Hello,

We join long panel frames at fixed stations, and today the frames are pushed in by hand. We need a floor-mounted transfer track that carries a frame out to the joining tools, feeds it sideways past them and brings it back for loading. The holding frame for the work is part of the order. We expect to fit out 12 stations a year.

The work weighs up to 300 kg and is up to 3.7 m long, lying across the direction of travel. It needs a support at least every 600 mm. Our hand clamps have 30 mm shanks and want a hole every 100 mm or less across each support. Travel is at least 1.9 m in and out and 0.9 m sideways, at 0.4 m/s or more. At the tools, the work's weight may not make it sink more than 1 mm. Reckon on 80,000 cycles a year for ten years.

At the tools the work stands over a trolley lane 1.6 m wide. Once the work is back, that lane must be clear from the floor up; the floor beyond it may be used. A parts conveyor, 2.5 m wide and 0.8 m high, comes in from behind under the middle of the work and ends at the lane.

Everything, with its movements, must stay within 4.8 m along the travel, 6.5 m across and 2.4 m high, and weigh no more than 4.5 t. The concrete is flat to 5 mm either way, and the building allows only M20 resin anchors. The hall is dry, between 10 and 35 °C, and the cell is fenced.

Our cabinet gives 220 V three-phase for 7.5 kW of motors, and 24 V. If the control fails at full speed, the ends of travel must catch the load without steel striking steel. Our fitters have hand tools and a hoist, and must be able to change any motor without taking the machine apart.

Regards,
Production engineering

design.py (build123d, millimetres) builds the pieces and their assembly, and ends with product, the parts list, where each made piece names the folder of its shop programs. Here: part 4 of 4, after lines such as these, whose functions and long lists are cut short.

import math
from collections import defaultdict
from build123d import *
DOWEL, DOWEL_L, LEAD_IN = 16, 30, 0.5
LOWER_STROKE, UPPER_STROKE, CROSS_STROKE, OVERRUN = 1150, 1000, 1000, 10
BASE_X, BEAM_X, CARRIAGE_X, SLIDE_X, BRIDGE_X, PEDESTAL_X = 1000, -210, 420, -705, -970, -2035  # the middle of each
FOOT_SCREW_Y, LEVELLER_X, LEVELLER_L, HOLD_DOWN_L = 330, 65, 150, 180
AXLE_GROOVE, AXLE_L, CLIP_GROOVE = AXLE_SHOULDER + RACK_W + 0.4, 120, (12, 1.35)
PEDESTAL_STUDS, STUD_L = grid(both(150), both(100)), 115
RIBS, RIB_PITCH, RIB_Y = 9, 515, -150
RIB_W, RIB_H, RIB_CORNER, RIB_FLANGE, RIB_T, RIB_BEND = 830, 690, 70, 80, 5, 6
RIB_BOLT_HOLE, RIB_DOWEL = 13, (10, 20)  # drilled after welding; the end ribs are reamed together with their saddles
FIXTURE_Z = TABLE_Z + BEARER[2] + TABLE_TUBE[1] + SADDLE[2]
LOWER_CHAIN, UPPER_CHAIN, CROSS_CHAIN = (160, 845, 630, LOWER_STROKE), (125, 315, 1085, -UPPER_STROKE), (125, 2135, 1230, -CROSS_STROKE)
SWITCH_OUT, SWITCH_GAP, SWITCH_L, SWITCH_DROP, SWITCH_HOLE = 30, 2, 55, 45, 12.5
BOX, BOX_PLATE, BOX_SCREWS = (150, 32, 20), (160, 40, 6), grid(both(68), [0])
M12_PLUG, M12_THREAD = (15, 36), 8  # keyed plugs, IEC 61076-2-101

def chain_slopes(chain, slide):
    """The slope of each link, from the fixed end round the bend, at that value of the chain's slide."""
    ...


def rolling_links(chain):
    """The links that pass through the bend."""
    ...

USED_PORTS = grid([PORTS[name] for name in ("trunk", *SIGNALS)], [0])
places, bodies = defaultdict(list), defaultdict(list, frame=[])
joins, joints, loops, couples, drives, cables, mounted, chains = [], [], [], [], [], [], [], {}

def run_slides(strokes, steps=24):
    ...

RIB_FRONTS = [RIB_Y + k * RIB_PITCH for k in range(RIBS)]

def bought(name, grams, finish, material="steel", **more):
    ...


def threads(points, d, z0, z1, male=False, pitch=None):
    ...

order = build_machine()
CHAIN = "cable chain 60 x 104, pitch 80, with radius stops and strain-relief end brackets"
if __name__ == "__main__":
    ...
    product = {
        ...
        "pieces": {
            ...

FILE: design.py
            "Edge trim": bought("clip-on edge trim for 2 mm sheet", 40, "black rubber", "rubber EPDM"),
            "Cable clamp": bought("twin cable clamp, DIN 3015", 40, "black plastic", "PP"),
            "Grease manifold": bought("grease manifold with four nipples and push-in ports for 4 mm nylon line", 260, "aluminium", "aluminium"),
            "Switch": bought("inductive proximity sensor M12, 24 V PNP, normally closed, 4 mm, M12 connector", 30, "chrome", "brass", threads=threads([(0, 0)], 12, 0, -SWITCH_L, male=True, pitch=1)),
            "Distributor": bought("sensor distributor 24 V, four M12 ports with lamps, 8-pole trunk connector, IP67", 120, "black plastic", "PBT-GF30",
                                  threads=threads(USED_PORTS, 12, BOX[2], BOX[2] - M12_THREAD - 2, pitch=1)),
            "Switch socket": bought("moulded M12 cable socket, A-coded, 4-pole", 15, "black plastic", "plastic", threads=threads([(0, 0)], 12, -M12_THREAD, 0, pitch=1)),
            **{name: bought(f"moulded M12 cable plug, A-coded, {poles}-pole", 15, "black plastic", "plastic", threads=threads([(0, 0)], 12, 0, -M12_THREAD, male=True, pitch=1))
               for name, poles in (("Switch plug", 4), ("Trunk plug", 8))},
            **{name: bought(CHAIN, 175 * links, "#383838 plastic", "PA6-GF30")
               for axis, chain in (("Lower", LOWER_CHAIN), ("Upper", UPPER_CHAIN), ("Cross", CROSS_CHAIN))
               for name, links in (("Outer link", 1), ("Inner link", 1), (f"{axis} chain run", rolling_links(chain).start),
                                   (f"{axis} chain tail", len(chain_slopes(chain, 0)) - rolling_links(chain).stop))},
            "Chain bracket": bought(CHAIN, 230, "zinc steel"),
            "Key": bought("parallel key DIN 6885 A 20 x 12 x 100", 180, "steel"),
            "Thick washer": bought("thick washer DIN 6340, 17 x 45 x 6", 64, "blackened steel"),
            "Tooth washer": bought("serrated lock washer DIN 6798 A 6.4", 0.4, "zinc steel"),
            **{name: {"bought": f"{standard} {name.split()[-1]}", "finish": finish}
               for kind, standard, finish in (("Cap screw", "ISO4762", "blackened steel"), ("Button screw", "ISO7380", "blackened steel"),
                                              ("Sunk screw", "ISO10642", "blackened steel"), ("Hex bolt", "ISO4017", "blackened steel"), ("Nut", "ISO4032", "zinc steel"), ("Washer", "ISO7089", "zinc steel"))
               for name in places if name.startswith(kind)},
            "Nut M12": {"bought": "ISO4032 M12", "finish": "blackened steel"},
            "Leveller": {"bought": f"ISO4017 M24x{LEVELLER_L}", "finish": "blackened steel"},
            "Long stud": {"bought": f"ROD M20x{HOLD_DOWN_L}", "finish": "blackened steel"},
            "Short stud": {"bought": f"ROD M20x{STUD_L}", "finish": "blackened steel"},
            "Switch nut": {"bought": "ISO4035 M12x1"},
            "Dowel": {"bought": f"ISO2338 {DOWEL}x{DOWEL_L}"},
            "Fixture dowel": {"bought": f"ISO2338 {RIB_DOWEL[0]}x{RIB_DOWEL[1]}"},
            "E-clip": {"bought": f"DIN6799 {CLIP_GROOVE[0]}"},
            "Circlip": bought("circlip DIN 471, 35 x 1.5", 4, "blackened steel", "spring steel", flexible=True),
        },
        "bodies": dict(bodies),
        # Welds are MAG fillets. A weldment with seats is stress-relieved at 600 C, and then all its seats are cut from one datum.
        # The dowels stand as pressed: they are m6 in H7, a light drive fit. All screws are set with thread locker
        "joins": joins,
        "joints": joints,
        "loops": loops,  # the last pin of each cable chain
        "couples": couples,
        "drives": drives,
        "tools": [{"on": "Rib-5", "at": [BRIDGE_X, RIB_FRONTS[4], FIXTURE_Z + RIB_H / 2], "payload_kg": 300}],  # the work; the fixture adds 315 kg
        # Supply, all fused in the control cabinet, through the socket in each lower tray:
        #   220 V three-phase from five servo amplifiers, 8 A rated and 21 A peak each: an 11 mm lead (4 x 1.5 + 2 x 0.75 mm2) to each servo's power plug.
        #   24 V 3 A for the brakes, 0.5 A each, switched by one relay an amplifier: the pair in the same lead.
        #   5 V 0.2 A from each amplifier for its encoder: an 8 mm screened lead to the encoder plug.
        #   24 V 0.5 A for the switches: a 7 mm trunk to each distributor, and a 4 mm lead with a keyed plug at each end from there to two limits and a home switch; the signals go to the controller's inputs.
        #   Stop buttons and guard switches are on the cabinet's two-channel relay, which takes the torque off all five amplifiers and drops the brakes.
        #   Earth: a 6 mm2 wire from each socket to its base. Each moving link is earthed by its servo's protective core, through bare joint faces.
        #   Covers, trays and troughs are bonded by tooth washers on masked lands; the housing has an earth wire and a stud of its own.
        # The racks and pinions lie open: the machine works inside a fenced cell.
        "cables": cables,
        "order": order,
        "show": [*run_slides({"lower slide": (0, LOWER_STROKE), "upper slide": (0, UPPER_STROKE)}),  # withdraw for loading
                 *run_slides({"lower slide": (LOWER_STROKE, 0), "upper slide": (UPPER_STROKE, 0), "cross slide": (0, CROSS_STROKE)}),  # out onto the pedestals
                 *run_slides({"cross slide": (CROSS_STROKE, 0)}, steps=21)],  # feed the work along the station
        "carries": [{"on": [f"Rib-{k + 1}" for k in range(RIBS)], "newtons": 3000}],
        "stands": False,
        "mounted": mounted,
        "spec": {"grams": 4000000, "volts": 220, "watts": 7500},  # the mass is an estimate: 2600 kg for both tracks, and 1400 for bridge, table and fixture
    }
